We build small transfer and inspection machines that turn a gripper or a part a quarter turn between two stations.
For them we need a flat electric rotary table actuator.

1. Volume: 1,500 a year.
2. It swings 90° between two external end stops, met at up to 30°/s. Each end can be adjusted by at least 1.5° either way.
3. With the end stops taken off, it turns at least 270°. It finds its zero by itself after power-up.
4. Output: 0.22 N m and 420°/s. A quarter turn takes no more than 0.4 s with a load of 0.0018 kg m².
5. Loads on the table: 78 N down, 74 N up, and 78 N sideways acting 31 mm above the load face.
6. Free play at the table stays under 0.5°. On the stops, it repeats within 0.05°.
7. Our tooling bolts on with six M4 screws on a 32 mm circle. It centres on a 42 mm h8 outside or with an 18 mm spigot 1 mm high, and is clocked by a 3 mm dowel on the 32 mm circle, midway between two screws.
8. The machine holds it with two M5 screws from above or two M6 from below, 52 mm apart, with the table axis midway. A 15 mm spigot on the axis and a 3 mm dowel 28 mm from it, at 45° to the screw line, locate the underside.
9. The load face stands 42 mm above the mounting face. The plan fits in 105 x 105 mm, leads and plugs apart. Mass: at most 0.7 kg.
10. A 6 mm air tube passes through the table axis.
11. Supply: 24 V DC, 19 W at peak, from a separate controller. The connections can't be swapped by mistake.
12. It is mounted level and needn't hold its load with the power off. It can then be turned with a screwdriver from either of two opposite sides, covers on.
13. It runs indoors in light oil mist, for 5 million swings between overhauls.

**Design reasoning**

**What the swing and the loads ask**

At 3,000°/s² the table reaches 420°/s in 0.14 s and 29.4°. A quarter turn then takes 2 × 0.14 + 31.2/420 = 0.35 s. The load needs 0.0018 × 52.4 = 0.094 N m for this, or about 0.11 with the actuator's own moving parts, so the rated 0.22 N m governs. 420°/s is 70 rpm.

The worst bearing case is 78 N sideways, 73 mm above the base. Against the stops, 0.22 N m at a 39 mm radius is 5.6 N, impact not counted.

**Getting a motor under a 42 mm load face**

| Option | At the brief's limits | Result |
|---|---|---|
| Motor upright, driving the table directly | Motor and encoder are 53 mm long; 0.036 N m holding | Too tall, too weak |
| Motor in line with a worm | 50.5 mm of worm and bearings + 53 = 103.5 mm, before coupling and end walls | Over 105 mm |
| Motor beside the worm, belt across one end | Body 79 x 76 mm | Chosen |
| One-start worm, 1:1 belt | 2,800 rpm and 38% efficiency; needs 0.017 N m, motor gives about 0.0135 | Too weak |
| Two-start worm, 1.5:1 belt | 2,100 rpm and 54% efficiency | Chosen |

The motor is a 20 mm square stepper, 40 mm long, with an 800-pulse encoder. I assume it gives half its holding torque at 2,100 rpm, 0.018 N m. Then:

- Worm: 0.018 × 1.5 × 0.95 − 0.0015 of bearing drag = 0.024 N m.
- Table: 0.024 × 20 × 0.54 = 0.26 N m.

The controller limits this to 0.22. A shorter motor with 0.020 N m holding would give 0.14 by the same sum.

**A small worm pair for millions of swings**

The worm has two starts, normal module 0.6 and a 6 mm pitch diameter: a lead angle of 11.5°. The wheel has 40 teeth, shifted by −0.41 to suit 15 mm centres. The load can drive the mesh backwards at a friction below 0.94 × 0.204 = 0.19, so I don't count on it to hold. The brief allows that, and there is no brake.

The tooth force is about 20 N at 0.45 m/s of sliding. A throat cut by hob would need a hob as small as the worm. So the wheel is hobbed as a helical gear, and a throat 0.01 mm deep is lapped into each flank. It bears on a line about 0.8 mm long, at an estimated 450 MPa. That is high for bronze, so both pieces are hardened 420 stainless, in grease.

Finished backlash is up to 0.06 mm, or 0.06/12.25 = 0.28° at the table. Wheels in three tooth-thickness classes are picked to each body's gauged centres.

**Carrying the tilt in a shallow body**

A 6804 sits under the table and a 6801 sits 22.5 mm lower. The sideways load puts 78 × 44/22.5 = 153 N on the lower one and 231 N on the upper, against static ratings of about 1.0 and 2.4 kN. A 37 mm bearing would run into the cover screws on their 37 mm circle.

Only the 6804 takes thrust. A picked shim lets the cover nip its outer ring, and the wheel keeps 0.3 mm of float over the 6801. Wheel and output shaft are one piece with an 8 mm bore for the air tube.

**No end play in the worm**

End play in the worm would show as play at the table. Two 695s at the far end are preloaded to 30 N, which keeps them tight up to about 2.83 × 30 = 85 N. The rated torque gives 0.22/0.01225 = 18 N. The pulley end floats in a 688. The worm's near end and a screwed-on joint at its far end each carry a screwdriver slot, level with the side plates.

**Stops at a long radius**

Two arms on the table meet M5 adjusters 39 mm from the axis, where 0.05° is 0.034 mm. One turn moves an end by 0.8/39 rad = 1.2°. The table homes by pushing on a stop. With the arms off, a bolt in the wheel meets a lug in the body and leaves more than 300°.

**Belt and leads**

A 4 mm wide 2GT belt of 70 teeth joins bought pulleys of 16 and 24 teeth. The motor plate slides 2 mm toward the worm to let the belt on, then is pulled back with 10 N and locked.

Two 5 mm leads leave through a slit grommet. Their keyed six-way plugs have pitches of 4.2 and 3 mm, so they can't be swapped. No lead flexes.

**How the pieces are made**

| Piece | Material | Process | What that asks of the shape |
|---|---|---|---|
| Body | Aluminium 6063-T6 | Extruded, milled, anodised | Motor bay runs the full length |
| Side plates | Aluminium 5052-H32 | Laser-cut, recess milled | Flat outline |
| Table, bearing cover | Aluminium 6061-T6 | Turned, milled, anodised | Round, few milled cuts |
| Bearing holder, retainer | Aluminium 6061-T6 | Turned; retainer's hexagon broached | Bored through |
| Worm wheel | Stainless 420 | Turned, hobbed, hardened, ground, lapped, plated | Reliefs at ground shoulders |
| Worm shaft | Stainless 420 | Turned, chased, hardened, ground, polished | Run-outs at the thread |
| Joint | Stainless 303 | Turned, slotted | Plain cylinder |
| Motor plate | Steel DC01 | Laser-cut, zinc plated | Flat |
| Stopper arms | Steel C45 | Milled, nickel plated | Flat-bar outline |
| Stopper holder | Aluminium 6061-T6 | Milled, anodised | Flat-bar outline |
| Grommet | NBR | Compression-moulded | Side piece forms the groove |

**Order of assembly and service**

1. Press in the 6801. Slide in the worm with its 688 and pulley.
2. Lay in the shim. Roll the greased wheel, with its 6804, down into mesh while the worm's far end is free. Fit the cover.
3. Fit holder, 695s, spacer and joint. Set the preload with the retainer.
4. Screw on the table. Fit the motor plate, the motor from the far end, and the belt.
5. Press the leads into the grommet and close both plates.
6. Mount holder, arms and adjusters. Set 90° and lock.

The belt is reached by taking off one side plate. The upper mounting screws are reached with the table at mid-swing, when neither arm covers them.

**Check against the brief**

| Need | Verdict |
|---|---|
| 1,500 a year | Processes chosen for it; not costed |
| 90°, adjustable 1.5° | Met: 2° either way; the peak force of meeting a stop at 30°/s is still to be worked out |
| 270° without stops | Met: over 300° |
| Finds its zero | To be tested |
| 0.22 N m at 420°/s | Met by sum, 0.26; motor curve to be tested |
| Quarter turn in 0.4 s | Met by sum short of the stop: 0.35 s. Onto it, about 0.38 s if the last degree runs at 30°/s, but 0.41 s if the last 2° do: the approach must be set and timed |
| Table loads | Met by sum: bearings as above; worst table screw 168 N, against about 2.0 kN proof load for M2.5 in class 8.8 |
| Play under 0.5° | 0.28° from the mesh; whole drive to be tested |
| Repeats within 0.05° | To be tested |
| Tooling and machine interfaces | Met, but for the 42 mm outside: with the stops on, a rim round it must be cut away at the two arms and, if it reaches down beside the stopper holder, stay under 2 mm thick; the buyer has to be asked |
| 42 mm high, 105 x 105 mm | Met: 42 mm; 92 x 92.4 with adjusters backed out |
| 0.7 kg | Met: specified at 570 g; the pieces add up to about 630 g, to be weighed |
| 6 mm air tube | Met: 8 mm bore |
| 24 V, 19 W | 24 × 0.8 A = 19.2 W, 0.2 W over: the controller must limit it to 0.79 A; to be tested |
| Plugs can't be swapped | Met |
| Turned by screwdriver from two sides | Met |
| Oil mist | To be tested: NBR grommet and shielded bearings, but 0.5 mm stays open round the shaft ends, so mist can reach the belt: the ends need seals, or the belt must be proven in oil |
| 5 million swings | To be tested, once the mesh's wear over 25 million worm turns is worked out |

Weak spots:

- The lapped throat is only 0.01 mm deep and hard to verify. Without it the flanks bear on a point: the pressure there must be worked out, and a contact-pattern check laid down.
- The table's screw holes leave a 0.8 mm wall to the bore. The pilot takes the side load, and torque puts only 0.22/(6 × 0.00625) = 6 N on each screw.
- The arm threads run 0.5 mm from the underside of the table's rim and from its M4 threads. Whether these walls stand the screws' 1.7 kN is open and needs a sum.
- An emergency stop cuts the motor's power, and nothing else is sure to hold the table. From 420°/s the load can take 0.5 × 0.0018 × 7.33² = 0.048 J onto a stop, against 0.00025 J at 30°/s. Either the stops are sized for that, or the controller must brake before it cuts the power.

design.py (build123d, millimetres) builds the pieces and their assembly, and ends with product, the parts list, where each made piece names the folder of its shop programs. Its other words: bodies: what moves as one, the first standing still; joins: how the copies of a body hold; joints: a tree, each at 0 in the pose drawn; stops: copies that meet at the end of a range; couples: gears, screws, belts and cables; cables: drawn only; order: each copy with the way it comes from, and how far; show: about six seconds of the product at work; stands: false if it is held, hung or bolted down; mounted: what a wall, door or bench holds; in_place: wound, tied or threaded where it sits; yearly: how many are made in a year; spec: the ratings, loads, sizes and flows of such a product; lead: screwed in along its way; drives: what moves each axis; tools: tool points with their payload. Part 1 of 2:

FILE: design.py
"""Electric rotary table, size 10, with two stopper arms for a 90 degree swing.

A closed-loop stepper drives the hollow table through a toothed belt (24:16) and a worm gear (40:2), 30:1 in all.
z is the table axis, x runs along the worm toward the leads, the stopper holder stands on the +y side.
"""
from math import acos, asin, atan, atan2, cos, degrees, pi, radians, sin, sqrt, tan

from build123d import *


# ---- Threads and general sizes
PITCH = {2: 0.4, 2.5: 0.45, 3: 0.5, 4: 0.7, 5: 0.8, 6: 1, 17: 1}  # ISO metric, coarse but for M17 x 1
TAP_DRILL = {2: 1.6, 2.5: 2.05, 3: 2.5, 4: 3.3, 5: 4.2, 6: 5.2, 17: 16}  # the M6 core also passes an M5 screw
CLEARANCE = {2: 2.4, 2.5: 2.9, 3: 3.4, 5: 5.5}
LEAD_IN = 0.3
SLIP = 0.02  # taken off a shaft that slides into its seat
SEAT_PRESS = 0.02  # N7: taken off the seat that grips the 6801
JOURNAL_PRESS, WORM_PRESS = 0.01, 0.005  # m5 and k5: added to the journals that grip the 6804 and the 688
JOURNAL_SLIP = 0.01  # g5: taken off the journal that floats in the 6801
RELIEF_W, RELIEF_DEEP = 0.8, 0.2  # grinding relief at a bearing shoulder
CORNER_R = 3.3  # inside corners of milled pockets

# ---- Bearings: bore, outside, width, outside of the inner ring. All are shielded; the 6804 and 6801 have C3 clearance for their tight rings.
MAIN_BEARING = (20, 32, 7, 23.8)  # 6804
LOWER_BEARING = (12, 21, 5, 14.9)  # 6801
FLOATING_BEARING = (8, 16, 5, 10.6)  # 688
FIXED_BEARING = (5, 13, 4, 7.6)  # 695, two face to face
MAIN_BEARING_Z, LOWER_BEARING_Z = 25.5, 4  # lower faces
FLOATING_BEARING_X, FIXED_BEARING_X = -26, 16  # near faces
SPACER_D, SPACER_T = 7, 0.5  # parts the inner rings of the 695s, so that the retainer can preload their outer rings
SHIM_D, SHIM_T = 31.8, 0.2  # under the 6804, picked from 0.15 to 0.35 so that the cover nips its outer ring by 0.02
END_FLOAT = 0.3  # between the wheel's foot and the 6801, so that only the 6804 takes thrust
MAIN_SEAT_Z, MAIN_BEARING_TOP = MAIN_BEARING_Z - SHIM_T, MAIN_BEARING_Z + MAIN_BEARING[2]
LOWER_BEARING_TOP = LOWER_BEARING_Z + LOWER_BEARING[2]
FLOATING_BEARING_END = FLOATING_BEARING_X + FLOATING_BEARING[2]
FIXED_PAIR_X = (FIXED_BEARING_X, FIXED_BEARING_X + FIXED_BEARING[2] + SPACER_T)
FIXED_BEARING_END = FIXED_PAIR_X[1] + FIXED_BEARING[2]

# ---- Body
BODY_NEAR, BODY_FAR = -40, 39
BODY_FRONT, BODY_BACK = -51, 25
BODY_H, BODY_R = 32, 3
LAND_W, LAND_H = 34, 0.3  # raised mounting land on top
GROOVE_W, GROOVE_SPAN = 1, 18
SHELL_H = BODY_H - LAND_H
WORM_Y, WORM_Z = 15, 16
MOUNT_SPAN, MOUNT_CBORE_D, MOUNT_CBORE_DEEP = 52, 9, 5.5  # for ISO 4762 M5 from above
MOUNT_THREAD, MOUNT_THREAD_DEEP = 6, 13.5  # for M6 from below, 12 deep
BASE_PILOT_D, BASE_PILOT_DEEP, BASE_HOLE_D = 15, 2, 9  # pilot H8; its floor covers the lower bearing
SLOT_W, SLOT_L, SLOT_DEEP = 3, 5, 4  # H8, for a 3 mm ISO 2338 dowel
BODY_SLOT_R, BODY_SLOT_ANGLE = 28, 135
BAY_FRONT, BAY_BACK, BAY_H, BAY_R = -49, -21.5, 27, 1.5  # motor bay
BOSS_R = 2.8  # screw bosses in the bay's corners
CHAMBER_D = 29  # gear chamber
LUG_R, LUG_AT, LUG_ANGLE, LUG_TOP = 4, 15.2, 225, 13.5  # origin lug, below the wheel's rim
LOWER_RELIEF_D, LOWER_RELIEF_DEEP = 18.5, 0.5
WORM_BORE_D, FLOATING_SEAT_END = 15, -20.5
BELT_WAY_R, BELT_WAY_H, BELT_WAY_X = 8.8, 21, -33.1
MOTOR_FACE_X = -24
MOTOR_SEAT_BACK, MOTOR_SEAT_H = -12.5, BAY_H
RETAINER_THREAD, RETAINER_THREAD_DEEP = 17, 5.6

# ---- Side plates
PLATE_T = 1.9
PLATE_SCREW, PLATE_SCREW_L, PLATE_SCREW_DEEP = 2.5, 8, 7
NEAR_SCREWS = [(BODY_FRONT + BODY_R, BODY_R), (BODY_BACK - BODY_R, SHELL_H - BODY_R)]
FAR_SCREWS = [(BODY_FRONT + BODY_R, SHELL_H - BODY_R), (BODY_BACK - BODY_R, BODY_R)]
OVERRIDE_HOLE_D, OVERRIDE_LAND_D = 9, 11
LABEL_R, LABEL_BACK, LABEL_CORNER, LABEL_DEEP = 10, 9, 1.6, 0.2  # label recess round the override

# ---- Table
TABLE_Z, TABLE_D, TABLE_RIM, TABLE_CHAMFER = 42, 42, 6, 0.5  # outside h8
RECESS_D, RECESS_DEEP, HOLLOW_D = 18, 4, 8  # recess H8
TABLE_WEB = 2.5
TABLE_HUB_D = 23
LOAD_THREAD, LOAD_CIRCLE, LOAD_HOLES, LOAD_SINK_D = 4, 32, 6, 4.6
TABLE_SLOT_ANGLE = 30
HUB_SCREW, HUB_SCREW_L, HUB_CIRCLE, HUB_SCREWS, HUB_ANGLE = 2.5, 8, 12.5, 6, 30
HUB_SCREW_DEEP = 6.3
DOWEL_D, DOWEL_L, DOWEL_PROUD, DOWEL_AT = 2.5, 6, 1.5, (7.5, 0)  # ISO 2338, clocks the table on the wheel
DOWEL_PRESS_D, DOWEL_SLIP_D, DOWEL_PILOT_D = 2.48, 2.6, 2.3
NOTCH_W, NOTCH_R = 15.5, 18.5
ARM_ANGLES = (180, 270)
WHEEL_TOP = TABLE_Z - RECESS_DEEP - TABLE_WEB

# ---- Bearing cover
COVER_D, COVER_H, COVER_CHAMFER = 43, 3.5, 0.5
COVER_BORE_D, COVER_RELIEF_D, COVER_RELIEF_H = 23.6, 29.5, 1
COVER_SCREW, COVER_SCREW_L, COVER_CIRCLE, COVER_ANGLE = 3, 6, 37, 40
COVER_ANGLES = (COVER_ANGLE, 180 - COVER_ANGLE, 180 + COVER_ANGLE, -COVER_ANGLE)  # all four heads stand over the land
COVER_SCREW_DEEP = 5.6
COVER_NOTCH_W, COVER_FLOOR = 5.8, 1.3

# ---- Stopper arms, holder and adjusters
ARM_L, ARM_ROOT_W, ARM_HEAD_D, ARM_BLEND_R, ARM_CHAMFER = 25, NOTCH_W - 0.1, 20, 5, 1
ARM_TOP, ARM_ROOT_H, ARM_HEAD_H, ARM_RAMP_AT = 3.5, 5.6, 8.5, 15  # top: above the screws' axes
ARM_SCREW, ARM_SCREW_L, ARM_SCREW_SPAN, ARM_SCREW_Z = 3, 28, 8, 38
ARM_HOLE_D = 3.2  # ISO 273 fine: the screws give the arm its height over the bearing cover
ARM_CBORE_D, ARM_CBORE_DEEP = 6, 4
ARM_SINK_D = 3.3
ARM_SCREW_DEEP = 7.8  # the screws engage 7 and are tightened to 1 N m, about 1.7 kN against 5.8 that strips them
STOP_R, STOP_Z, STOP_THREAD, STOP_L = 39, 36, 5, 30
NUT_AF, NUT_H = 8, 4  # DIN 934 M5
HOLDER_L, HOLDER_H, HOLDER_R = 92, 9, 1
HOLDER_BACK, HOLDER_FRONT, HOLDER_RIB = 33.5, 19.7, 18.2
HOLDER_SCALLOP_R, HOLDER_BLEND_R, HOLDER_STEP_R = 23, 5, 1.2
FOOT_R, FOOT_H, FOOT_ANGLE = 4, 2, 60
HOLDER_SCREW, HOLDER_SCREW_L, HOLDER_SCREW_SPAN, HOLDER_SCREW_Y = 5, 8, 60, 13.5

# ---- Worm gear, right-handed, in grease: normal module, straight worm flanks, lead angle 11.5 degrees
# The mesh does not lock itself, and brakes the rated inertia freely up to a friction of 0.23.
# The wheel's flanks are hollowed to the worm's curve, so they bear along a line.
# The hob cuts the backlash, with room for the plating: the finished teeth have 0.025 before the throat is counted, and 0.06 at its full depth.
# Wheels come in three classes of tooth thickness, 0.025 apart, and are picked to the body's gauged centres: that covers 0.03 either way.
MODULE, WHEEL_TEETH, STARTS, PRESSURE_ANGLE = 0.6, 40, 2, 20
HOB_BACKLASH, THROAT_DEEP = 0.06, 0.01
WORM_PITCH_D = 6
LEAD_ANGLE = degrees(asin(STARTS * MODULE / WORM_PITCH_D))
WORM_TIP_D, WORM_ROOT_D = WORM_PITCH_D + 2 * MODULE, WORM_PITCH_D - 2.5 * MODULE
WHEEL_PITCH_D = MODULE * WHEEL_TEETH / cos(radians(LEAD_ANGLE))
WHEEL_SHIFT = (WORM_Y - (WORM_PITCH_D + WHEEL_PITCH_D) / 2) / MODULE
WHEEL_TIP_D, WHEEL_ROOT_D = (WHEEL_PITCH_D + 2 * MODULE * (WHEEL_SHIFT + height) for height in (1, -1.25))
WORM_PITCH = pi * WHEEL_PITCH_D / WHEEL_TEETH
WORM_LEAD = STARTS * WORM_PITCH
FLANK_SLOPE = tan(radians(PRESSURE_ANGLE)) / cos(radians(LEAD_ANGLE))  # in a plane through the worm's axis
WORM_GAP = WORM_PITCH / 2 - 2.5 * MODULE * FLANK_SLOPE  # width of the thread's root
THROAT_R = WORM_PITCH_D / 2 / sin(radians(PRESSURE_ANGLE))  # the curve of the worm's flank, along a tooth of the wheel
WHEEL_W, WHEEL_NECK_D, WHEEL_FOOT_D = 4, 17.5, 17
WHEEL_COLLAR_D, WHEEL_COLLAR_H, WHEEL_COLLAR_CHAMFER = 22, 0.8, 0.6
ORIGIN_BOLT, ORIGIN_BOLT_L, ORIGIN_BOLT_Z, ORIGIN_BOLT_TIP = 2.5, 8, 11.3, 13.2
WORM_L, WORM_NECK_D, WORM_RUN_IN, WORM_RUN_OUT, WORM_COLLAR_D, WORM_SHOULDER_D = 11, 4.4, 6, 4, 9.6, 7
WORM_STUD, WORM_STUD_L, STUD_RELIEF_D, STUD_RELIEF_W = 5, 8, 3.8, 1.6
WORM_FLAT_L, FLAT_DEEP, CENTRE_DEEP = 5, 0.5, 1.4
OVERRIDE_D, OVERRIDE_CHAMFER, OVERRIDE_SLOT_W, OVERRIDE_SLOT_DEEP = 8, 0.5, 1, 1.2
JOURNAL_SHORT = 0.5  # the journal ends inside the second 695, so that the joint seats on its ring
WORM_NEAR, JOURNAL_END, WORM_FAR = BODY_NEAR - PLATE_T, FIXED_BEARING_END - JOURNAL_SHORT, FIXED_BEARING_END + WORM_STUD_L

# ---- Fixed end of the worm
# The joint clamps the inner rings and their spacer. The retainer, run in to 0.1 N m and thread-locked, presses the outer rings
# toward each other with 30 N: the worm has no end play up to 85 N of thrust, and the rated torque gives 18.
JOINT_L, JOINT_THREAD_DEEP = BODY_FAR + PLATE_T - FIXED_BEARING_END, 9.3
CUP_PILOT_L, CUP_COLLAR_L, CUP_COLLAR_D, CUP_FLOOR = 10, 0.9, 15.9, 3  # bearing holder; its rim stays clear of the retainer
CUP_SHOULDER_X = FIXED_BEARING_X - CUP_FLOOR + CUP_PILOT_L
RING_RELIEF_D = 11.4  # clears the 695's shields
RETAINER_L, RETAINER_D, RETAINER_THREAD_L, RETAINER_BORE_D = 14.3, 15.6, 4, 10.3
RETAINER_KEY, RETAINER_MOUTH = 10.1, 0.8  # for a 10 mm hexagon bit that is bored to pass the joint

# ---- Belt stage: stock 2GT belt and pulleys
BELT_PITCH, BELT_TEETH, BELT_W, BELT_BACK, BELT_CORD = 2, 70, 4, 0.63, 0.254
TOOTH_H, TOOTH_TIP_R, TOOTH_FLANK_R, TOOTH_FLANK_AT, TOOTH_ROOT_R, GROOVE_PLAY = 0.75, 0.555, 1, 0.4, 0.15, 0.03  # the 2GT form
MOTOR_TEETH, WORM_TEETH = 16, 24
PULLEY_HUB_D, MOTOR_PULLEY_L, MOTOR_PULLEY_W, FLANGE_T = 13, 11, 4.6, 0.7
WORM_PULLEY_L, WORM_PULLEY_W = 13, 7
PULLEY_X = FLOATING_BEARING_X - WORM_PULLEY_L  # one pulley stops on the 688's inner ring, the other flush with the end of the motor's shaft
BELT_X = PULLEY_X + FLANGE_T + (MOTOR_PULLEY_W - BELT_W) / 2
SET_SCREW, SET_SCREW_L, MOTOR_SET_AT, WORM_SET_AT = 3, 4, 8.2, 10
MOTOR_PITCH_R, WORM_PITCH_R = (teeth * BELT_PITCH / (2 * pi) for teeth in (MOTOR_TEETH, WORM_TEETH))
BELT_FREE = (BELT_TEETH - (MOTOR_TEETH + WORM_TEETH) / 2) * BELT_PITCH / 4
BELT_CENTRES = BELT_FREE + sqrt(BELT_FREE**2 - (WORM_PITCH_R - MOTOR_PITCH_R) ** 2 / 2)
MOTOR_Y = WORM_Y - BELT_CENTRES

# ---- Motor (NEMA 8) and its plate
MOTOR_SIDE, MOTOR_L, MOTOR_CORNER, MOTOR_PILOT_D, MOTOR_PILOT_L = 20, 40, 1, 15, 1.5
MOTOR_SHAFT_D, MOTOR_SHAFT_L, MOTOR_FLAT_L, ROTOR_D, ROTOR_L = 4, 15, 12, 10, 27
MOTOR_SCREW, MOTOR_SCREW_L, MOTOR_SCREW_SPAN, MOTOR_SCREW_DEEP = 2, 4, 16, 3
ENCODER_L, ENCODER_WALL, DISC_D, DISC_T, LEAD_WAY_H, LEAD_WAY_W = 13, 1, 8, 1, 8, 6
MOTOR_PLATE_T, MOTOR_PLATE_W, MOTOR_PLATE_R = 1.9, 21.6, 2.8
MOTOR_FOOT_W, MOTOR_FOOT_PLAY = 8, 0.4
SLACK_TRAVEL, TENSION_TRAVEL, TENSION_HOLE_D = 2, 0.5, 3.2  # toward the worm, away from it; for a force gauge's pin
FOOT_SCREW, FOOT_SCREW_L, FOOT_SCREW_Y, FOOT_SCREW_SPAN, FOOT_SCREW_DEEP = 3, 8, -18.8, 19, 6.5
WASHER_D, WASHER_T = 6, 0.5  # captive on the screw, ISO 10673 type S

# ---- Grommet, leads and plugs
LEAD_D, LEAD_Y, LEAD_SPAN = 5, -43.5, 9
LEAD_START_Y = MOTOR_Y - 7.5  # where the leads leave motor and encoder
LEAD_BEND_R = 20  # the least that the leads allow outside the body
MOTOR_LEAD_LOW, ENCODER_LEAD_LOW = 12, 5  # heights at the end of the bend, one lead above the other
LEAD_SQUEEZE = 0.6  # taken off the grommet's holes
GROMMET_H, GROMMET_PROUD, GROMMET_LIP, GROMMET_R = 16.4, 0.7, 1.2, 1
GROMMET_W, GROMMET_INSIDE, GROMMET_INSIDE_R = 12, 5, 3
SLIT_W, SLIT_MOUTH = 0.5, 1  # from each hole to the grommet's inner edge
GROMMET_FACE = BODY_FAR + PLATE_T + GROMMET_PROUD
MOTOR_PLUG, MOTOR_PLUG_AT = (4.2, 13.8, 9.6, 19.6), (56.5, 26)  # pitch, width, height, length; place
ENCODER_PLUG, ENCODER_PLUG_AT = (3, 9.8, 7, 14), (49, 11)

ON_BASE = (Align.CENTER, Align.CENTER, Align.MIN)
HANGING = (Align.CENTER, Align.CENTER, Align.MAX)


# ---------------------------------------------------------------- features
def polar(radius, angle):
    return radius * cos(radians(angle)), radius * sin(radians(angle))


def chamfered(corners):
    """The (diameter, z) points of a closed half section, from corners (diameter, z) or (diameter, z, chamfer)."""
    points = []
    for before, (d, z, *size), after in zip([corners[-1], *corners], corners, [*corners[1:], corners[0]]):
        for other in (before, after) if size else ():
            way = Vector((other[0] - d) / 2, other[1] - z).normalized() * size[0]
            points.append((d + 2 * way.X, z + way.Y))
        if not size:
            points.append((d, z))
    return points


def half_section(corners):
    """The sketch that a turned piece is revolved from."""
    with BuildSketch(Plane.XZ) as section:
        with BuildLine():
            Polyline([(d / 2, z) for d, z in chamfered(corners)], close=True)
        make_face()
    return section.sketch


def bore(d, depth, lead_in=0):
    """A flat-bottomed hole down from each current location."""
    Cylinder(d / 2, depth, align=HANGING, mode=Mode.SUBTRACT)
    if lead_in:
        Cone(d / 2, d / 2 + lead_in, lead_in, align=HANGING, mode=Mode.SUBTRACT)


def drilled_depth(thread, depth):
    return depth + 2 * PITCH[thread]


def tapped(thread, depth, lead_in=0):
    """A blind tapped hole down from each current location, with its deeper core hole."""
    bore(thread, depth, lead_in)
    bore(TAP_DRILL[thread], drilled_depth(thread, depth))


def hex_socket(key, z, depth):
    with BuildSketch(Plane.XY.offset(z)) as socket:
        RegularPolygon(key / 2, 6, major_radius=False)
    extrude(socket.sketch, -depth, mode=Mode.SUBTRACT)


def near_face(x, y=0, z=0):
    return Plane((x, y, z), x_dir=(0, -1, 0), z_dir=(-1, 0, 0))


def far_face(x, y=0, z=0):
    return Plane((x, y, z), x_dir=(0, 1, 0), z_dir=(1, 0, 0))


def span(x0, x1, y0, y1, radius=0, mode=Mode.ADD):
    """A rectangle between its sides, in the current sketch."""
    with Locations(((x0 + x1) / 2, (y0 + y1) / 2)):
        if radius:
            RectangleRounded(abs(x1 - x0), abs(y1 - y0), radius, mode=mode)
        else:
            Rectangle(abs(x1 - x0), abs(y1 - y0), mode=mode)


def dowel_slot(radius, angle):
    with BuildSketch() as slot:
        with PolarLocations(radius, 1, angle):
            SlotOverall(SLOT_L, SLOT_W)
    return slot.sketch


# ---------------------------------------------------------------- housing
def shell_outline():
    """The outline that body and side plates share, in (y, z)."""
    with BuildSketch() as outline:
        span(BODY_FRONT, BODY_BACK, 0, SHELL_H, BODY_R)
    return outline.sketch


def motor_bay():
    with BuildSketch() as bay:
        span(BAY_FRONT, BAY_BACK, WORM_Z - BAY_H / 2, WORM_Z + BAY_H / 2)
        with Locations(NEAR_SCREWS[0], FAR_SCREWS[0]):
            Circle(BOSS_R, mode=Mode.SUBTRACT)
        fillet(bay.vertices(), BAY_R)
    return bay.sketch


def body_section():
    """The extruded section, in (y, z)."""
    with BuildSketch() as section:
        add(shell_outline())
        span(-LAND_W / 2, LAND_W / 2, SHELL_H, BODY_H)
        for y in (-GROOVE_SPAN / 2, GROOVE_SPAN / 2):
            span(y - GROOVE_W / 2, y + GROOVE_W / 2, SHELL_H, BODY_H, mode=Mode.SUBTRACT)
        add(motor_bay(), mode=Mode.SUBTRACT)
    return section.sketch


def gear_chamber():
    """The room round the wheel's foot, with the lug that the origin bolt meets when the arms are off."""
    with BuildSketch() as chamber:
        Circle(CHAMBER_D / 2)
        with PolarLocations(LUG_AT, 1, LUG_ANGLE):
            Circle(LUG_R, mode=Mode.SUBTRACT)
        fillet(chamber.vertices().sort_by_distance((*polar(LUG_AT, LUG_ANGLE), 0))[:2], CORNER_R)
    return chamber.sketch


def belt_way(wider=0):
    radius, half = BELT_WAY_R + wider, BELT_WAY_H / 2 + wider
    with BuildSketch() as way:
        span(BAY_BACK - radius, WORM_Y + radius, WORM_Z - half, WORM_Z + half, radius)
    return way.sketch


def motor_seat(wider=0):
    half = MOTOR_SEAT_H / 2 + wider
    with BuildSketch() as seat:
        span(BAY_BACK - 2 * CORNER_R - wider, MOTOR_SEAT_BACK + wider, WORM_Z - half, WORM_Z + half, CORNER_R + wider)
    return seat.sketch


MOUNT_HOLES = [(side * MOUNT_SPAN / 2, 0) for side in (-1, 1)]
HOLDER_HOLES = [(side * HOLDER_SCREW_SPAN / 2, HOLDER_SCREW_Y) for side in (-1, 1)]
COVER_HOLES = [polar(COVER_CIRCLE / 2, angle) for angle in COVER_ANGLES]
FOOT_HOLES = [(FOOT_SCREW_Y, WORM_Z + side * FOOT_SCREW_SPAN / 2) for side in (-1, 1)]


def make_body():
    with BuildPart() as body:
        extrude(far_face(BODY_NEAR) * body_section(), BODY_FAR - BODY_NEAR, dir=(1, 0, 0))
        # table axis: main bearing seat, gear chamber, lower bearing seat, pilot in the base
        with Locations((0, 0, BODY_H)):
            bore(MAIN_BEARING[1], BODY_H - MAIN_SEAT_Z, LEAD_IN)
            bore(CHAMBER_D, BODY_H - LUG_TOP)
        extrude(Plane.XY.offset(LOWER_BEARING_TOP) * gear_chamber(), LUG_TOP - LOWER_BEARING_TOP, dir=(0, 0, 1), mode=Mode.SUBTRACT)
        with Locations((0, 0, LOWER_BEARING_TOP)):
            bore(LOWER_BEARING[1] - SEAT_PRESS, LOWER_BEARING[2], LEAD_IN)
            bore(LOWER_RELIEF_D, LOWER_BEARING[2] + LOWER_RELIEF_DEEP)
        with Locations(Rot(180, 0, 0)):
            bore(BASE_PILOT_D, BASE_PILOT_DEEP, LEAD_IN)
            bore(BASE_HOLE_D, LOWER_BEARING_Z)
            with Locations(*MOUNT_HOLES):
                bore(MOUNT_THREAD, MOUNT_THREAD_DEEP)
        # mounting holes, dowel slots, threads for the cover and the stopper holder
        with Locations((0, 0, BODY_H)):
            with Locations(*MOUNT_HOLES):
                bore(TAP_DRILL[MOUNT_THREAD], BODY_H)
                bore(MOUNT_CBORE_D, MOUNT_CBORE_DEEP)
            with Locations(*COVER_HOLES):
                tapped(COVER_SCREW, COVER_SCREW_DEEP)
            with Locations(*HOLDER_HOLES):
                bore(HOLDER_SCREW, BODY_H - WORM_Z)
        for z in (0, SHELL_H - SLOT_DEEP):
            extrude(Plane.XY.offset(z) * dowel_slot(BODY_SLOT_R, BODY_SLOT_ANGLE), SLOT_DEEP, dir=(0, 0, 1), mode=Mode.SUBTRACT)
        # near end: belt way, motor seat, worm bore
        for pocket, floor in ((belt_way, BELT_WAY_X), (motor_seat, MOTOR_FACE_X)):
            extrude(far_face(BODY_NEAR) * pocket(), floor - BODY_NEAR, dir=(1, 0, 0), mode=Mode.SUBTRACT)
            loft([far_face(BODY_NEAR) * pocket(LEAD_IN), far_face(BODY_NEAR + LEAD_IN) * pocket()], mode=Mode.SUBTRACT)
        with Locations(*[near_face(MOTOR_FACE_X, y, z) for y, z in FOOT_HOLES]):
            tapped(FOOT_SCREW, FOOT_SCREW_DEEP)
        with Locations(near_face(BELT_WAY_X, WORM_Y, WORM_Z)):
            bore(FLOATING_BEARING[1], FLOATING_SEAT_END - BELT_WAY_X, LEAD_IN)
            bore(WORM_BORE_D, BODY_FAR - BELT_WAY_X)
        # far end: shoulder for the bearing holder, thread for the retainer
        with Locations(far_face(BODY_FAR, WORM_Y, WORM_Z)):
            bore(TAP_DRILL[RETAINER_THREAD], BODY_FAR - CUP_SHOULDER_X)
            bore(RETAINER_THREAD, RETAINER_THREAD_DEEP)
        with Locations(*[near_face(BODY_NEAR, y, z) for y, z in NEAR_SCREWS], *[far_face(BODY_FAR, y, z) for y, z in FAR_SCREWS]):
            tapped(PLATE_SCREW, PLATE_SCREW_DEEP)
    return body.part


def label_recess():
    with BuildSketch() as recess:
        span(WORM_Y, WORM_Y + LABEL_BACK, WORM_Z - LABEL_R, WORM_Z + LABEL_R)
        fillet(recess.vertices().group_by(Axis.X)[-1], LABEL_CORNER)
        with BuildLine():
            rim = CenterArc((WORM_Y, WORM_Z), LABEL_R, 90, 180)
            Line(rim @ 1, rim @ 0)
        make_face()
        with Locations((WORM_Y, WORM_Z)):
            Circle(OVERRIDE_LAND_D / 2, mode=Mode.SUBTRACT)
    return recess.sketch


def grommet_notch():
    with BuildSketch() as notch:
        span(BODY_FRONT, BODY_FRONT + GROMMET_W, WORM_Z - GROMMET_H / 2, WORM_Z + GROMMET_H / 2)
        fillet(notch.vertices().group_by(Axis.X)[-1], GROMMET_R)
    return notch.sketch


def plate_blank(screws, notched=False):
    with BuildSketch() as blank:
        add(shell_outline())
        with Locations(*screws):
            Circle(CLEARANCE[PLATE_SCREW] / 2, mode=Mode.SUBTRACT)
        with Locations((WORM_Y, WORM_Z)):
            Circle(OVERRIDE_HOLE_D / 2, mode=Mode.SUBTRACT)
        if notched:
            add(grommet_notch(), mode=Mode.SUBTRACT)
    return blank.sketch


def make_side_plate_a():
    """Closes the belt end; z = 0 is its outer face."""
    with BuildPart() as plate:
        extrude(plate_blank(NEAR_SCREWS), PLATE_T, dir=(0, 0, 1))
        extrude(label_recess(), LABEL_DEEP, dir=(0, 0, 1), mode=Mode.SUBTRACT)
    return plate.part


def make_side_plate_b():
    """Closes the lead end and traps the grommet; z = 0 lies on the body."""
    with BuildPart() as plate:
        extrude(plate_blank(FAR_SCREWS, notched=True), PLATE_T, dir=(0, 0, 1))
        extrude(Plane.XY.offset(PLATE_T) * label_recess(), LABEL_DEEP, dir=(0, 0, -1), mode=Mode.SUBTRACT)
    return plate.part


LEAD_HOLES = [(LEAD_Y, WORM_Z + side * LEAD_SPAN / 2) for side in (1, -1)]


def make_grommet():
    """z = 0 lies on the body's end. The finished leads are pressed in through the slits; the plate's notch, between the two lips,
    then holds the rubber shut on them and takes their pull."""
    back, half = BODY_FRONT + GROMMET_W + GROMMET_LIP, GROMMET_H / 2 + GROMMET_LIP
    with BuildPart() as grommet:
        extrude(grommet_notch(), PLATE_T, dir=(0, 0, 1))
        with BuildSketch(Plane.XY.offset(PLATE_T)):
            span(BODY_FRONT, back, WORM_Z - half, WORM_Z + half, GROMMET_R)
        extrude(amount=GROMMET_PROUD)
        with BuildSketch() as inside:
            span(BAY_FRONT, back, WORM_Z - half, WORM_Z + half)
            fillet(inside.vertices().group_by(Axis.X)[0], GROMMET_INSIDE_R)
            fillet(inside.vertices().group_by(Axis.X)[-1], GROMMET_R)
        extrude(amount=-GROMMET_INSIDE)
        with BuildSketch():
            for y, z in LEAD_HOLES:
                with Locations((y, z)):
                    Circle((LEAD_D - LEAD_SQUEEZE) / 2)
                span(y, back, z - SLIT_W / 2, z + SLIT_W / 2)
                with Locations((back, z)):
                    RegularPolygon(SLIT_MOUTH, 4)
        extrude(amount=GROMMET_INSIDE, both=True, mode=Mode.SUBTRACT)
    return grommet.part


# ---------------------------------------------------------------- table axis
def table_section():
    """z = 0 is the load face. The web seats on the wheel; the hub is piloted on it and shuts in the main bearing's pressed inner ring."""
    web, hub = WHEEL_TOP - TABLE_Z, MAIN_BEARING_TOP - TABLE_Z
    return [(HOLLOW_D, -RECESS_DEEP), (RECESS_D, -RECESS_DEEP), (RECESS_D, 0), (TABLE_D, 0, TABLE_CHAMFER), (TABLE_D, -TABLE_RIM, 0.2),
            (TABLE_HUB_D, -TABLE_RIM), (TABLE_HUB_D, hub, 0.2), (MAIN_BEARING[0], hub, LEAD_IN), (MAIN_BEARING[0], web), (HOLLOW_D, web)]


def make_table():
    with BuildPart() as table:
        revolve(half_section(table_section()), Axis.Z)
        with PolarLocations(LOAD_CIRCLE / 2, LOAD_HOLES):
            bore(LOAD_THREAD, TABLE_RIM, (LOAD_SINK_D - LOAD_THREAD) / 2)
        with PolarLocations(HUB_CIRCLE / 2, HUB_SCREWS, HUB_ANGLE):
            bore(CLEARANCE[HUB_SCREW], TABLE_Z - WHEEL_TOP)
        extrude(dowel_slot(LOAD_CIRCLE / 2, TABLE_SLOT_ANGLE), SLOT_DEEP, dir=(0, 0, -1), mode=Mode.SUBTRACT)
        with Locations(Location((*DOWEL_AT, WHEEL_TOP - TABLE_Z), (180, 0, 0))):
            bore(DOWEL_SLIP_D, DOWEL_PROUD + 0.2)
        for angle in ARM_ANGLES:
            with Locations(Rot(0, 0, angle) * far_face(NOTCH_R, 0, ARM_SCREW_Z - TABLE_Z).location):
                Box(NOTCH_W, 2 * TABLE_RIM, TABLE_D / 2 - NOTCH_R, align=ON_BASE, mode=Mode.SUBTRACT)
                with GridLocations(ARM_SCREW_SPAN, 0, 2, 1):
                    tapped(ARM_SCREW, ARM_SCREW_DEEP, (ARM_SINK_D - ARM_SCREW) / 2)
    return table.part


def cover_section():
    """z = 0 lies on the body. The recess is piloted on the main bearing and clamps its outer ring."""
    ring = MAIN_BEARING_TOP - BODY_H
    return [(COVER_BORE_D, COVER_H, LEAD_IN), (COVER_D, COVER_H, COVER_CHAMFER), (COVER_D, 0), (MAIN_BEARING[1], 0, 0.15), (MAIN_BEARING[1], ring),
            (COVER_RELIEF_D, ring), (COVER_RELIEF_D, COVER_RELIEF_H), (COVER_BORE_D, COVER_RELIEF_H)]


def make_bearing_cover():
    with BuildPart() as cover:
        revolve(half_section(cover_section()), Axis.Z)
        with BuildSketch(Plane.XY.offset(COVER_FLOOR)):
            for angle in COVER_ANGLES:
                with PolarLocations(COVER_D / 2, 1, angle):
                    SlotCenterToCenter(COVER_D - COVER_CIRCLE, COVER_NOTCH_W)
        extrude(amount=COVER_H, mode=Mode.SUBTRACT)
        with Locations(*COVER_HOLES):
            Hole(CLEARANCE[COVER_SCREW] / 2)
    return cover.part


def wheel_section():
    """z = 0 is the plane of the worm."""
    top, ring, seat, foot, end = (z - WORM_Z for z in (WHEEL_TOP, MAIN_BEARING_TOP, MAIN_BEARING_Z, LOWER_BEARING_TOP + END_FLOAT, LOWER_BEARING_Z))
    main, lower = MAIN_BEARING[0], LOWER_BEARING[0]
    tight, free = main + JOURNAL_PRESS, lower - JOURNAL_SLIP
    return [(HOLLOW_D, top), (main - SLIP, top, 0.5), (main - SLIP, ring), (tight, ring), (tight, seat + RELIEF_W), (main - 2 * RELIEF_DEEP, seat + RELIEF_W),
            (main - 2 * RELIEF_DEEP, seat), (WHEEL_COLLAR_D, seat), (WHEEL_COLLAR_D, seat - WHEEL_COLLAR_H, WHEEL_COLLAR_CHAMFER), (WHEEL_NECK_D, seat - WHEEL_COLLAR_H),
            (WHEEL_NECK_D, WHEEL_W / 2), (WHEEL_TIP_D, WHEEL_W / 2), (WHEEL_TIP_D, -WHEEL_W / 2, LEAD_IN), (WHEEL_FOOT_D, -WHEEL_W / 2), (WHEEL_FOOT_D, foot),
            (lower - 2 * RELIEF_DEEP, foot), (lower - 2 * RELIEF_DEEP, foot - RELIEF_W), (free, foot - RELIEF_W), (free, end, 0.5), (HOLLOW_D, end, LEAD_IN)]


def gap_section(z):
    """One involute tooth gap at height z: turned along the helix, and wider where the throat hollows its flanks."""
    pitch_r, alpha = WHEEL_PITCH_D / 2, atan(FLANK_SLOPE)
    twist, throat = z * tan(radians(LEAD_ANGLE)) / pitch_r, max(THROAT_DEEP - z**2 / (2 * THROAT_R), 0)  # alike from root to tip
    half = WORM_PITCH / 4 - WHEEL_SHIFT * MODULE * FLANK_SLOPE + HOB_BACKLASH / 2 + throat

    def flank(side, r):
        roll = acos(min(pitch_r * cos(alpha) / r, 1))
        return polar(r, degrees(twist + side * (half / pitch_r + tan(roll) - roll - tan(alpha) + alpha)))

    def root(side):
        return polar(WHEEL_ROOT_D / 2, degrees(twist + side * (WORM_GAP + HOB_BACKLASH) / 2 / pitch_r))

    left, right = ([root(side), *(flank(side, (WHEEL_ROOT_D + k * MODULE) / 2) for k in range(1, 6))] for side in (-1, 1))
    with BuildSketch(Plane.XY.offset(z)) as gap:
        with BuildLine():
            Line(right[0], left[0])
            Spline(left)
            Line(left[-1], right[-1])
            Spline(right[::-1])
        make_face()
    return gap.sketch


def tooth_gap(steps=6):
    with BuildPart() as gap:
        loft([gap_section(k * WHEEL_W / 2 / steps) for k in range(-steps - 1, steps + 2)])
    return gap.part


def make_worm_wheel():
    """Hollow output shaft and wheel in one."""
    gap = tooth_gap()
    with BuildPart() as wheel:
        revolve(half_section(wheel_section()), Axis.Z)
        with Locations((0, 0, WHEEL_TOP - WORM_Z)):
            with PolarLocations(HUB_CIRCLE / 2, HUB_SCREWS, HUB_ANGLE):
                tapped(HUB_SCREW, HUB_SCREW_DEEP)
            with Locations(DOWEL_AT):
                bore(DOWEL_PRESS_D, DOWEL_L - DOWEL_PROUD)
                bore(DOWEL_PILOT_D, DOWEL_L - DOWEL_PROUD + 0.6)
        with Locations(far_face(WHEEL_FOOT_D / 2, 0, ORIGIN_BOLT_Z - WORM_Z)):
            bore(ORIGIN_BOLT, WHEEL_FOOT_D / 2)
        with PolarLocations(0, WHEEL_TEETH, 180 / WHEEL_TEETH):
            add(gap, mode=Mode.SUBTRACT)
    return wheel.part


# ---------------------------------------------------------------- worm axis: z runs along the product's x
def worm_section():
    """z = 0 is the middle of the mesh."""
    near, far, stud = FLOATING_BEARING[0], FIXED_BEARING[0], JOURNAL_END
    tight, ramp = near + WORM_PRESS, (WORM_TIP_D - WORM_NECK_D) / 2
    return [(0, WORM_NEAR), (OVERRIDE_D - SLIP, WORM_NEAR, OVERRIDE_CHAMFER), (OVERRIDE_D - SLIP, FLOATING_BEARING_X), (tight, FLOATING_BEARING_X),
            (tight, FLOATING_BEARING_END - RELIEF_W), (near - 2 * RELIEF_DEEP, FLOATING_BEARING_END - RELIEF_W), (near - 2 * RELIEF_DEEP, FLOATING_BEARING_END),
            (WORM_COLLAR_D, FLOATING_BEARING_END), (WORM_COLLAR_D, -WORM_L / 2 - WORM_RUN_OUT), (WORM_NECK_D, -WORM_L / 2 - WORM_RUN_OUT),
            (WORM_NECK_D, -WORM_L / 2), (WORM_TIP_D, -WORM_L / 2 + ramp), (WORM_TIP_D, WORM_L / 2 - ramp), (WORM_NECK_D, WORM_L / 2),
            (WORM_NECK_D, WORM_L / 2 + WORM_RUN_IN), (WORM_SHOULDER_D, WORM_L / 2 + WORM_RUN_IN), (WORM_SHOULDER_D, FIXED_BEARING_X),
            (far - 2 * RELIEF_DEEP, FIXED_BEARING_X), (far - 2 * RELIEF_DEEP, FIXED_BEARING_X + RELIEF_W), (far, FIXED_BEARING_X + RELIEF_W), (far, stud),
            (STUD_RELIEF_D, stud), (STUD_RELIEF_D, stud + STUD_RELIEF_W), (WORM_STUD, stud + STUD_RELIEF_W),
            (WORM_STUD, WORM_FAR, 0.5), (2 * CENTRE_DEEP * tan(pi / 6), WORM_FAR), (0, WORM_FAR - CENTRE_DEEP)]


def worm_groove():
    """One turn of the worm's thread gap."""
    root, crest = WORM_ROOT_D / 2, WORM_TIP_D / 2 + 0.1
    mouth = WORM_GAP / 2 + (crest - root) * FLANK_SLOPE
    with BuildPart() as groove:
        with BuildLine() as path:
            Helix(WORM_LEAD, WORM_LEAD, WORM_PITCH_D / 2)
        with BuildSketch(Plane.XZ):
            Polygon((root, -WORM_GAP / 2), (crest, -mouth), (crest, mouth), (root, WORM_GAP / 2), align=None)
        sweep(path=path.line, is_frenet=True)
    return groove.part


def make_worm_shaft():
    gaps = int(WORM_L / 2 / WORM_PITCH) + 1
    with BuildPart() as worm:
        revolve(half_section(worm_section()), Axis.Z)
        turn = worm_groove()
        for k in range(-gaps - STARTS, gaps):
            with Locations((0, 0, (k + 0.5) * WORM_PITCH)):
                add(turn, mode=Mode.SUBTRACT)
        with Locations((0, 0, WORM_NEAR)):
            Box(OVERRIDE_SLOT_W, 2 * OVERRIDE_D, OVERRIDE_SLOT_DEEP, align=ON_BASE, mode=Mode.SUBTRACT)
        with Locations(near_face(FLAT_DEEP - OVERRIDE_D / 2, 0, PULLEY_X + WORM_SET_AT)):
            Box(OVERRIDE_D, WORM_FLAT_L, FLAT_DEEP, align=ON_BASE, mode=Mode.SUBTRACT)
    return worm.part


def joint_section():
    """z = 0 clamps the inner rings of the fixed bearings."""
    return [(0, JOINT_L), (OVERRIDE_D, JOINT_L, OVERRIDE_CHAMFER), (OVERRIDE_D, 0, (OVERRIDE_D - WORM_SHOULDER_D) / 2), (0, 0)]


def make_joint():
    """Nut and extension of the worm: it carries the second override slot out to the far plate."""
    with BuildPart() as joint:
        revolve(half_section(joint_section()), Axis.Z)
        with Locations(Rot(180, 0, 0)):
            tapped(WORM_STUD, JOINT_THREAD_DEEP)
        with Locations((0, 0, JOINT_L)):
            Box(OVERRIDE_SLOT_W, 2 * OVERRIDE_D, OVERRIDE_SLOT_DEEP, align=HANGING, mode=Mode.SUBTRACT)
    return joint.part


def cup_section():
    """z = 0 is the inner end."""
    top = CUP_PILOT_L + CUP_COLLAR_L
    return [(RING_RELIEF_D, 0), (WORM_BORE_D - SLIP, 0, 0.5), (WORM_BORE_D - SLIP, CUP_PILOT_L), (CUP_COLLAR_D, CUP_PILOT_L), (CUP_COLLAR_D, top),
            (FIXED_BEARING[1], top, LEAD_IN), (FIXED_BEARING[1], CUP_FLOOR), (RING_RELIEF_D, CUP_FLOOR)]


def make_bearing_holder():
    with BuildPart() as cup:
        revolve(half_section(cup_section()), Axis.Z)
    return cup.part


def retainer_section():
    """z = 0 presses on the second fixed bearing's outer ring."""
    thread = RETAINER_L - RETAINER_THREAD_L
    return [(RETAINER_BORE_D, 0, RETAINER_MOUTH), (RETAINER_D, 0, 0.5), (RETAINER_D, thread), (RETAINER_THREAD, thread + (RETAINER_THREAD - RETAINER_D) / 2),
            (RETAINER_THREAD, RETAINER_L, 0.6), (RETAINER_BORE_D, RETAINER_L, RETAINER_MOUTH)]


def make_bearing_retainer():
    with BuildPart() as retainer:
        revolve(half_section(retainer_section()), Axis.Z)
        hex_socket(RETAINER_KEY, RETAINER_L, RETAINER_L)
    return retainer.part


# ---------------------------------------------------------------- belt stage: z = 0 is a pulley's near face
def pulley_d(teeth):
    return teeth * BELT_PITCH / pi - 2 * BELT_CORD


def belt_tooth(play):
    """The 2GT tooth, larger by play; it hangs from the belt's land at x = 0 toward -x."""
    flank, tip = TOOTH_FLANK_R + play, TOOTH_H + play
    foot = Vector(0, flank - TOOTH_FLANK_AT)
    shoulder = Vector(0, -TOOTH_FLANK_AT) + Vector(TOOTH_TIP_R - TOOTH_H, TOOTH_FLANK_AT).normalized() * flank
    with BuildSketch() as tooth:
        with BuildLine():
            RadiusArc(foot, shoulder, -flank)
            ThreePointArc(shoulder, (-tip, 0), (shoulder.X, -shoulder.Y))
            RadiusArc((shoulder.X, -shoulder.Y), -foot, -flank)
            Polyline(-foot, (BELT_CORD, -foot.Y), (BELT_CORD, foot.Y), foot)
        make_face()
    return tooth.sketch


def grooved(outline, places, play=0):
    """The outline less a tooth at each place, with the corners between the grooves rounded."""
    tooth, rim = belt_tooth(play), outline.wire()
    with BuildSketch() as section:
        add(outline)
        with Locations(*places):
            add(tooth, mode=Mode.SUBTRACT)
        grooves = [edge for edge in section.edges() if edge.geom_type == GeomType.CIRCLE and abs(edge.radius - TOOTH_FLANK_R - play) < 1e-3]
        fillet([corner for edge in grooves for corner in edge.vertices() if rim.distance_to(corner) < 1e-4], TOOTH_ROOT_R)
    return section.sketch


def pulley_teeth(teeth):
    with BuildSketch() as blank:
        Circle(pulley_d(teeth) / 2)
    return grooved(blank.sketch, PolarLocations(pulley_d(teeth) / 2, teeth).locations, GROOVE_PLAY)


def pulley(teeth, shaft_d, length, width, set_at, flange=0):
    """A stock pulley. With a flange, the hub is its second one."""
    section, hub = pulley_teeth(teeth), flange + width
    with BuildPart() as wheel:
        extrude(Plane.XY.offset(flange) * section, width, dir=(0, 0, 1))
        revolve(half_section([(0, hub), (PULLEY_HUB_D, hub), (PULLEY_HUB_D, length, LEAD_IN), (0, length)]), Axis.Z)
        if flange:
            revolve(half_section([(0, 0), (PULLEY_HUB_D, 0), (PULLEY_HUB_D, flange, LEAD_IN), (0, flange)]), Axis.Z)
        with Locations((0, 0, length)):
            bore(shaft_d, length, LEAD_IN)
        with Locations(near_face(-PULLEY_HUB_D / 2, 0, set_at)):
            bore(SET_SCREW, PULLEY_HUB_D / 2)
    return wheel.part


def make_motor_pulley():
    return pulley(MOTOR_TEETH, MOTOR_SHAFT_D, MOTOR_PULLEY_L, MOTOR_PULLEY_W, MOTOR_SET_AT, FLANGE_T)


def make_worm_pulley():
    return pulley(WORM_TEETH, OVERRIDE_D, WORM_PULLEY_L, WORM_PULLEY_W, WORM_SET_AT)


def belt_loop(offset):
    """What the belt's pitch line, moved outward by offset, goes round; the worm is at the origin, the motor on -y."""
    slant = degrees(asin((WORM_PITCH_R - MOTOR_PITCH_R) / BELT_CENTRES))
    with BuildSketch() as loop:
        with BuildLine():
            large = CenterArc((0, 0), WORM_PITCH_R + offset, -slant, 180 + 2 * slant)
            small = CenterArc((0, -BELT_CENTRES), MOTOR_PITCH_R + offset, 180 + slant, 180 - 2 * slant)
            Line(large @ 1, small @ 0)
            Line(small @ 1, large @ 0)
        make_face()
    return loop.sketch


def make_belt():
    cord, land = belt_loop(0).wire(), belt_loop(-BELT_CORD)
    first, places = cord.param_at_point((0, WORM_PITCH_R)), []
    for k in range(BELT_TEETH):
        point = cord @ ((first + k / BELT_TEETH) % 1)
        root = land.wire().closest_points(point)[0]
        places.append(Location(root, degrees(atan2(point.Y - root.Y, point.X - root.X))))
    inside = grooved(land, places)
    with BuildPart() as belt:
        with BuildSketch():
            add(belt_loop(BELT_BACK - BELT_CORD))
            add(inside, mode=Mode.SUBTRACT)
        extrude(amount=BELT_W)
    return belt.part


# ---------------------------------------------------------------- motor: z = 0 is its mounting face, the shaft points to -z
MOTOR_HOLES = [(i * MOTOR_SCREW_SPAN / 2, j * MOTOR_SCREW_SPAN / 2) for i in (-1, 1) for j in (-1, 1)]


def motor_plate_blank():
    foot, half = FOOT_SCREW_Y - MOTOR_Y, (MOTOR_SEAT_H - MOTOR_FOOT_PLAY) / 2
    with BuildSketch() as blank:
        span(-MOTOR_PLATE_W / 2, MOTOR_PLATE_W / 2, -MOTOR_PLATE_W / 2, foot, MOTOR_PLATE_R)
        span(-half, half, foot - MOTOR_FOOT_W, foot + MOTOR_FOOT_W / 2, CORNER_R)
        Circle(MOTOR_PILOT_D / 2 + 0.1, mode=Mode.SUBTRACT)
        with Locations(*MOTOR_HOLES):
            Circle(CLEARANCE[MOTOR_SCREW] / 2, mode=Mode.SUBTRACT)
        with Locations((0, foot + (TENSION_TRAVEL - SLACK_TRAVEL) / 2)), GridLocations(FOOT_SCREW_SPAN, 0, 2, 1):
            SlotCenterToCenter(SLACK_TRAVEL + TENSION_TRAVEL, CLEARANCE[FOOT_SCREW], rotation=90, mode=Mode.SUBTRACT)
        with Locations((0, foot)):
            Circle(TENSION_HOLE_D / 2, mode=Mode.SUBTRACT)
    return blank.sketch


def make_motor_plate():
    """Slides in its seat on two slots. Pushed toward the worm, it gives the belt 4 mm of slack, and 2.4 lifts the teeth clear.
    A pin in the hole between the belt's runs then pulls it back with 10 N while the screws are tightened."""
    with BuildPart() as plate:
        extrude(motor_plate_blank(), MOTOR_PLATE_T, dir=(0, 0, 1))
    return plate.part


def motor_square():
    with BuildSketch() as square:
        Rectangle(MOTOR_SIDE, MOTOR_SIDE)
        chamfer(square.vertices(), MOTOR_CORNER)
    return square.sketch


def make_motor_stator():
    with BuildPart() as stator:
        extrude(motor_square(), MOTOR_L)
        Cylinder(MOTOR_PILOT_D / 2, MOTOR_PILOT_L, align=HANGING)
        Hole(MOTOR_SHAFT_D / 2 + 0.02)
        with Locations((0, 0, MOTOR_L / 2)):
            Cylinder(ROTOR_D / 2 + 0.1, ROTOR_L + 0.1, mode=Mode.SUBTRACT)
        with Locations(Rot(180, 0, 0)), Locations(*MOTOR_HOLES):
            bore(MOTOR_SCREW, MOTOR_SCREW_DEEP)
    return stator.part


def make_motor_rotor():
    disc = MOTOR_L + ENCODER_L / 2
    with BuildPart() as rotor:
        with Locations((0, 0, -MOTOR_SHAFT_L)):
            Cylinder((MOTOR_SHAFT_D - SLIP) / 2, MOTOR_SHAFT_L + disc, align=ON_BASE)
        chamfer(rotor.edges().sort_by(Axis.Z)[0], LEAD_IN)
        with Locations((0, 0, MOTOR_L / 2)):
            Cylinder(ROTOR_D / 2, ROTOR_L)
        with Locations((0, 0, disc)):
            Cylinder(DISC_D / 2, DISC_T)
        with Locations(near_face(FLAT_DEEP - MOTOR_SHAFT_D / 2, 0, MOTOR_FLAT_L / 2 - MOTOR_SHAFT_L)):
            Box(MOTOR_SHAFT_D, MOTOR_FLAT_L, FLAT_DEEP, align=ON_BASE, mode=Mode.SUBTRACT)
    return rotor.part

def make_encoder():
    """Case on the motor's rear; the winding lead passes along one cut-away corner, and its own lead leaves from the other."""
    with BuildPart() as encoder:
        extrude(motor_square(), ENCODER_L)
        Cylinder(DISC_D / 2 + 0.2, ENCODER_L - ENCODER_WALL, align=ON_BASE, mode=Mode.SUBTRACT)
        with Locations((-MOTOR_SIDE / 2, -MOTOR_SIDE / 2)):
            Box(LEAD_WAY_H, LEAD_WAY_W, ENCODER_L, align=Align.MIN, mode=Mode.SUBTRACT)
        with Locations((MOTOR_SIDE / 2 - LEAD_WAY_H, -MOTOR_SIDE / 2, ENCODER_L / 2)):
            Box(LEAD_WAY_H, LEAD_WAY_W, ENCODER_L, align=Align.MIN, mode=Mode.SUBTRACT)
    return encoder.part


def plug(pitch, width, height, length):
    """A keyed six-way receptacle with its latch, lying on z = 0; the lead enters at y = 0."""
    with BuildPart() as housing:
        Box(width, length / 2, height, align=(Align.CENTER, Align.MIN, Align.MIN))
        with BuildSketch(Plane.XZ.offset(-length / 2)) as towers:
            with Locations((0, height / 2)), GridLocations(pitch, pitch, 3, 2):
                Rectangle(0.85 * pitch, 0.85 * pitch)
            chamfer(towers.vertices().group_by(Axis.Y)[0][:3], 0.2 * pitch)
            with Locations((0, height / 2)), GridLocations(pitch, pitch, 3, 2):
                Rectangle(0.45 * pitch, 0.45 * pitch, mode=Mode.SUBTRACT)
        extrude(amount=-length / 2)
        with Locations((0, 0.4 * length, height)):
            Box(pitch, 0.1 * length, 0.25 * pitch, align=ON_BASE)
            with Locations((0, 0.1 * length, 0.25 * pitch)):
                Box(pitch, 0.8 * length, 0.25 * pitch, align=ON_BASE)
    return housing.part


def make_motor_plug():
    return plug(*MOTOR_PLUG)


def make_encoder_plug():
    return plug(*ENCODER_PLUG)


# ---------------------------------------------------------------- external stops
def arm_outline():
    """x = 0 is the root, which sits in the table's notch."""
    head = STOP_R - NOTCH_R
    with BuildSketch() as outline:
        span(0, head, -ARM_ROOT_W / 2, ARM_ROOT_W / 2)
        with Locations((head, 0)):
            Circle(ARM_HEAD_D / 2)
        fillet(outline.vertices().filter_by(lambda v: 0 < v.X < head), ARM_BLEND_R)
        span(0, ARM_L, -ARM_HEAD_D, ARM_HEAD_D, mode=Mode.INTERSECT)
    return outline.sketch


def make_stopper_arm():
    """z = 0 is the plane of its screws."""
    root, head = ARM_TOP - ARM_ROOT_H, ARM_TOP - ARM_HEAD_H
    with BuildPart() as arm:
        extrude(Plane.XY.offset(head) * arm_outline(), ARM_HEAD_H, dir=(0, 0, 1))
        with BuildSketch(Plane.XZ) as side:
            Polygon((0, root), (ARM_RAMP_AT, root), (ARM_RAMP_AT + root - head, head), (ARM_L, head), (ARM_L, ARM_TOP), (0, ARM_TOP), align=None)
            chamfer(side.vertices().group_by(Axis.X)[-1], ARM_CHAMFER)
        extrude(amount=ARM_HEAD_D, both=True, mode=Mode.INTERSECT)
        with Locations(far_face(ARM_L)), GridLocations(ARM_SCREW_SPAN, 0, 2, 1):
            bore(ARM_HOLE_D, ARM_L)
            bore(ARM_CBORE_D, ARM_CBORE_DEEP)
    return arm.part


def holder_outline(feet=True):
    """The table axis is at the origin. Without feet: the outline above them."""
    x, y = HOLDER_HOLES[1]
    toe = Vector(x, y) + Vector(polar(FOOT_R, 270 - FOOT_ANGLE))
    heel = (toe.X - (HOLDER_FRONT - toe.Y) / tan(radians(FOOT_ANGLE)), HOLDER_FRONT)
    with BuildSketch() as outline:
        with BuildLine():
            Polyline(toe, heel, (0, HOLDER_FRONT), (0, HOLDER_BACK), (HOLDER_L / 2, HOLDER_BACK), (HOLDER_L / 2, HOLDER_FRONT), (x + FOOT_R, HOLDER_FRONT), (x + FOOT_R, y))
            ThreePointArc((x + FOOT_R, y), (x, y - FOOT_R), toe)
        make_face()
        fillet(outline.vertices().group_by(Axis.X)[-1], HOLDER_R)
        fillet(outline.vertices().sort_by_distance(heel)[0], HOLDER_BLEND_R)
        fillet(outline.vertices().sort_by_distance((x + FOOT_R, HOLDER_FRONT))[0], HOLDER_STEP_R)
        mirror(about=Plane.YZ)
        Circle(HOLDER_SCALLOP_R, mode=Mode.SUBTRACT)
        if not feet:
            span(-HOLDER_L, HOLDER_L, 0, HOLDER_RIB, mode=Mode.SUBTRACT)
    return outline.sketch


def make_stopper_holder():
    with BuildPart() as holder:
        extrude(holder_outline(), FOOT_H, dir=(0, 0, 1))
        extrude(holder_outline(feet=False), HOLDER_H, dir=(0, 0, 1))
        with Locations(*HOLDER_HOLES):
            Hole(CLEARANCE[HOLDER_SCREW] / 2)
        with Locations(Plane((0, HOLDER_BACK, STOP_Z - BODY_H), x_dir=(1, 0, 0), z_dir=(0, 1, 0))), GridLocations(2 * STOP_R, 0, 2, 1):
            bore(STOP_THREAD, HOLDER_BACK - HOLDER_FRONT)
    return holder.part


# ---------------------------------------------------------------- standard parts
CAP_HEAD = {2: (3.8, 2, 1.5), 2.5: (4.5, 2.5, 2), 3: (5.5, 3, 2.5), 5: (8.5, 5, 4)}  # ISO 4762: diameter, height, key
LOW_HEAD = (5.5, 2, 2)  # DIN 7984 M3
PAN_HEAD = (5, 2.1, 0.9)  # ISO 7045 M2.5: diameter, height, height of the rim
SET_KEY = {2.5: 1.3, 3: 1.5, 5: 2.5}  # ISO 4026


def cap_screw(d, length, head=None):
    across, height, key = head or CAP_HEAD[d]
    with BuildPart() as screw:
        revolve(half_section([(0, -length), (d, -length, 0.12 * d), (d, 0), (across, 0), (across, height, 0.06 * d), (0, height)]), Axis.Z)
        hex_socket(key, height, 0.55 * height)
    return screw.part


def set_screw(d, length):
    with BuildPart() as screw:
        revolve(half_section([(0, -length), (d, -length, 0.12 * d), (d, 0, 0.1 * d), (0, 0)]), Axis.Z)
        hex_socket(SET_KEY[d], 0, 0.5 * d)
    return screw.part


def pan_screw(d, length):
    across, height, rim = PAN_HEAD
    with BuildPart() as screw:
        with BuildSketch(Plane.XZ):
            with BuildLine():
                Polyline((0, height), (0, -length), (0.38 * d, -length), (d / 2, 0.12 * d - length), (d / 2, 0), (across / 2, 0), (across / 2, rim))
                TangentArc((0, height), (across / 2, rim), tangent=(1, 0))
            make_face()
        revolve(axis=Axis.Z)
        for plane in (Plane.XZ, Plane.YZ):
            with BuildSketch(plane):
                Polygon((-0.6 * d, height), (-0.15 * d, 0.3 * height), (0.15 * d, 0.3 * height), (0.6 * d, height), align=None)
            extrude(amount=0.12 * d, both=True, mode=Mode.SUBTRACT)
    return screw.part


def make_lock_nut():
    corner = NUT_AF / cos(pi / 6)
    bevel = (corner - NUT_AF) / 2 * tan(pi / 6)
    with BuildPart() as nut:
        with BuildSketch():
            RegularPolygon(NUT_AF / 2, 6, major_radius=False, rotation=30)
        extrude(amount=NUT_H)
        revolve(half_section([(STOP_THREAD, 0), (NUT_AF - 0.1, 0), (corner + 0.1, bevel), (corner + 0.1, NUT_H - bevel), (NUT_AF - 0.1, NUT_H), (STOP_THREAD, NUT_H)]), Axis.Z, mode=Mode.INTERSECT)
    return nut.part


def make_dowel():
    with BuildPart() as dowel:
        Cylinder(DOWEL_D / 2, DOWEL_L, align=ON_BASE)
        chamfer(dowel.edges().filter_by(GeomType.CIRCLE), 0.2)
    return dowel.part


def make_motor_plate_screw():
    """z = 0 is the underside of its captive washer."""
    screw = cap_screw(FOOT_SCREW, FOOT_SCREW_L)
    with BuildPart() as assembled:
        Cylinder(WASHER_D / 2, WASHER_T, align=ON_BASE)
        with Locations((0, 0, WASHER_T)):
            add(screw)
    return assembled.part


def shim_ring(inside, outside, thickness):
    with BuildPart() as shim:
        Cylinder(outside / 2, thickness, align=ON_BASE)
        Hole(inside / 2)
    return shim.part


def make_bearing_shim():
    return shim_ring(CHAMBER_D, SHIM_D, SHIM_T)


def make_bearing_spacer():
    return shim_ring(FIXED_BEARING[0] + 0.05, SPACER_D, SPACER_T)


def inner_ring(bearing):
    inside, _, width, land = bearing
    with BuildPart() as ring:
        revolve(half_section([(inside, 0, 0.2), (land, 0), (land, width), (inside, width, 0.2)]), Axis.Z)
    return ring.part


def outer_ring(bearing):
    """With its balls and shields, which stand back from the faces."""
    inside, outside, width, land = bearing
    shield, gap, back = outside - (land - inside), land + 0.1, 0.3
    with BuildPart() as ring:
        revolve(half_section([(gap, back), (shield, back), (shield, 0), (outside, 0, 0.2), (outside, width, 0.2), (shield, width), (shield, width - back), (gap, width - back)]), Axis.Z)
    return ring.part


def on_worm(x):
    return Location((x, WORM_Y, WORM_Z), (0, 90, 0))


def on_motor(x):
    return Location((x, MOTOR_Y, WORM_Z), (0, 90, 0))


def on_arm(angle):
    return Rot(0, 0, angle) * Pos(NOTCH_R, 0, ARM_SCREW_Z)


if __name__ == "__main__":
    arm, nut, fixed_outer, fixed_inner = make_stopper_arm(), make_lock_nut(), outer_ring(FIXED_BEARING), inner_ring(FIXED_BEARING)
    table_screw, arm_screw = cap_screw(HUB_SCREW, HUB_SCREW_L), cap_screw(ARM_SCREW, ARM_SCREW_L)
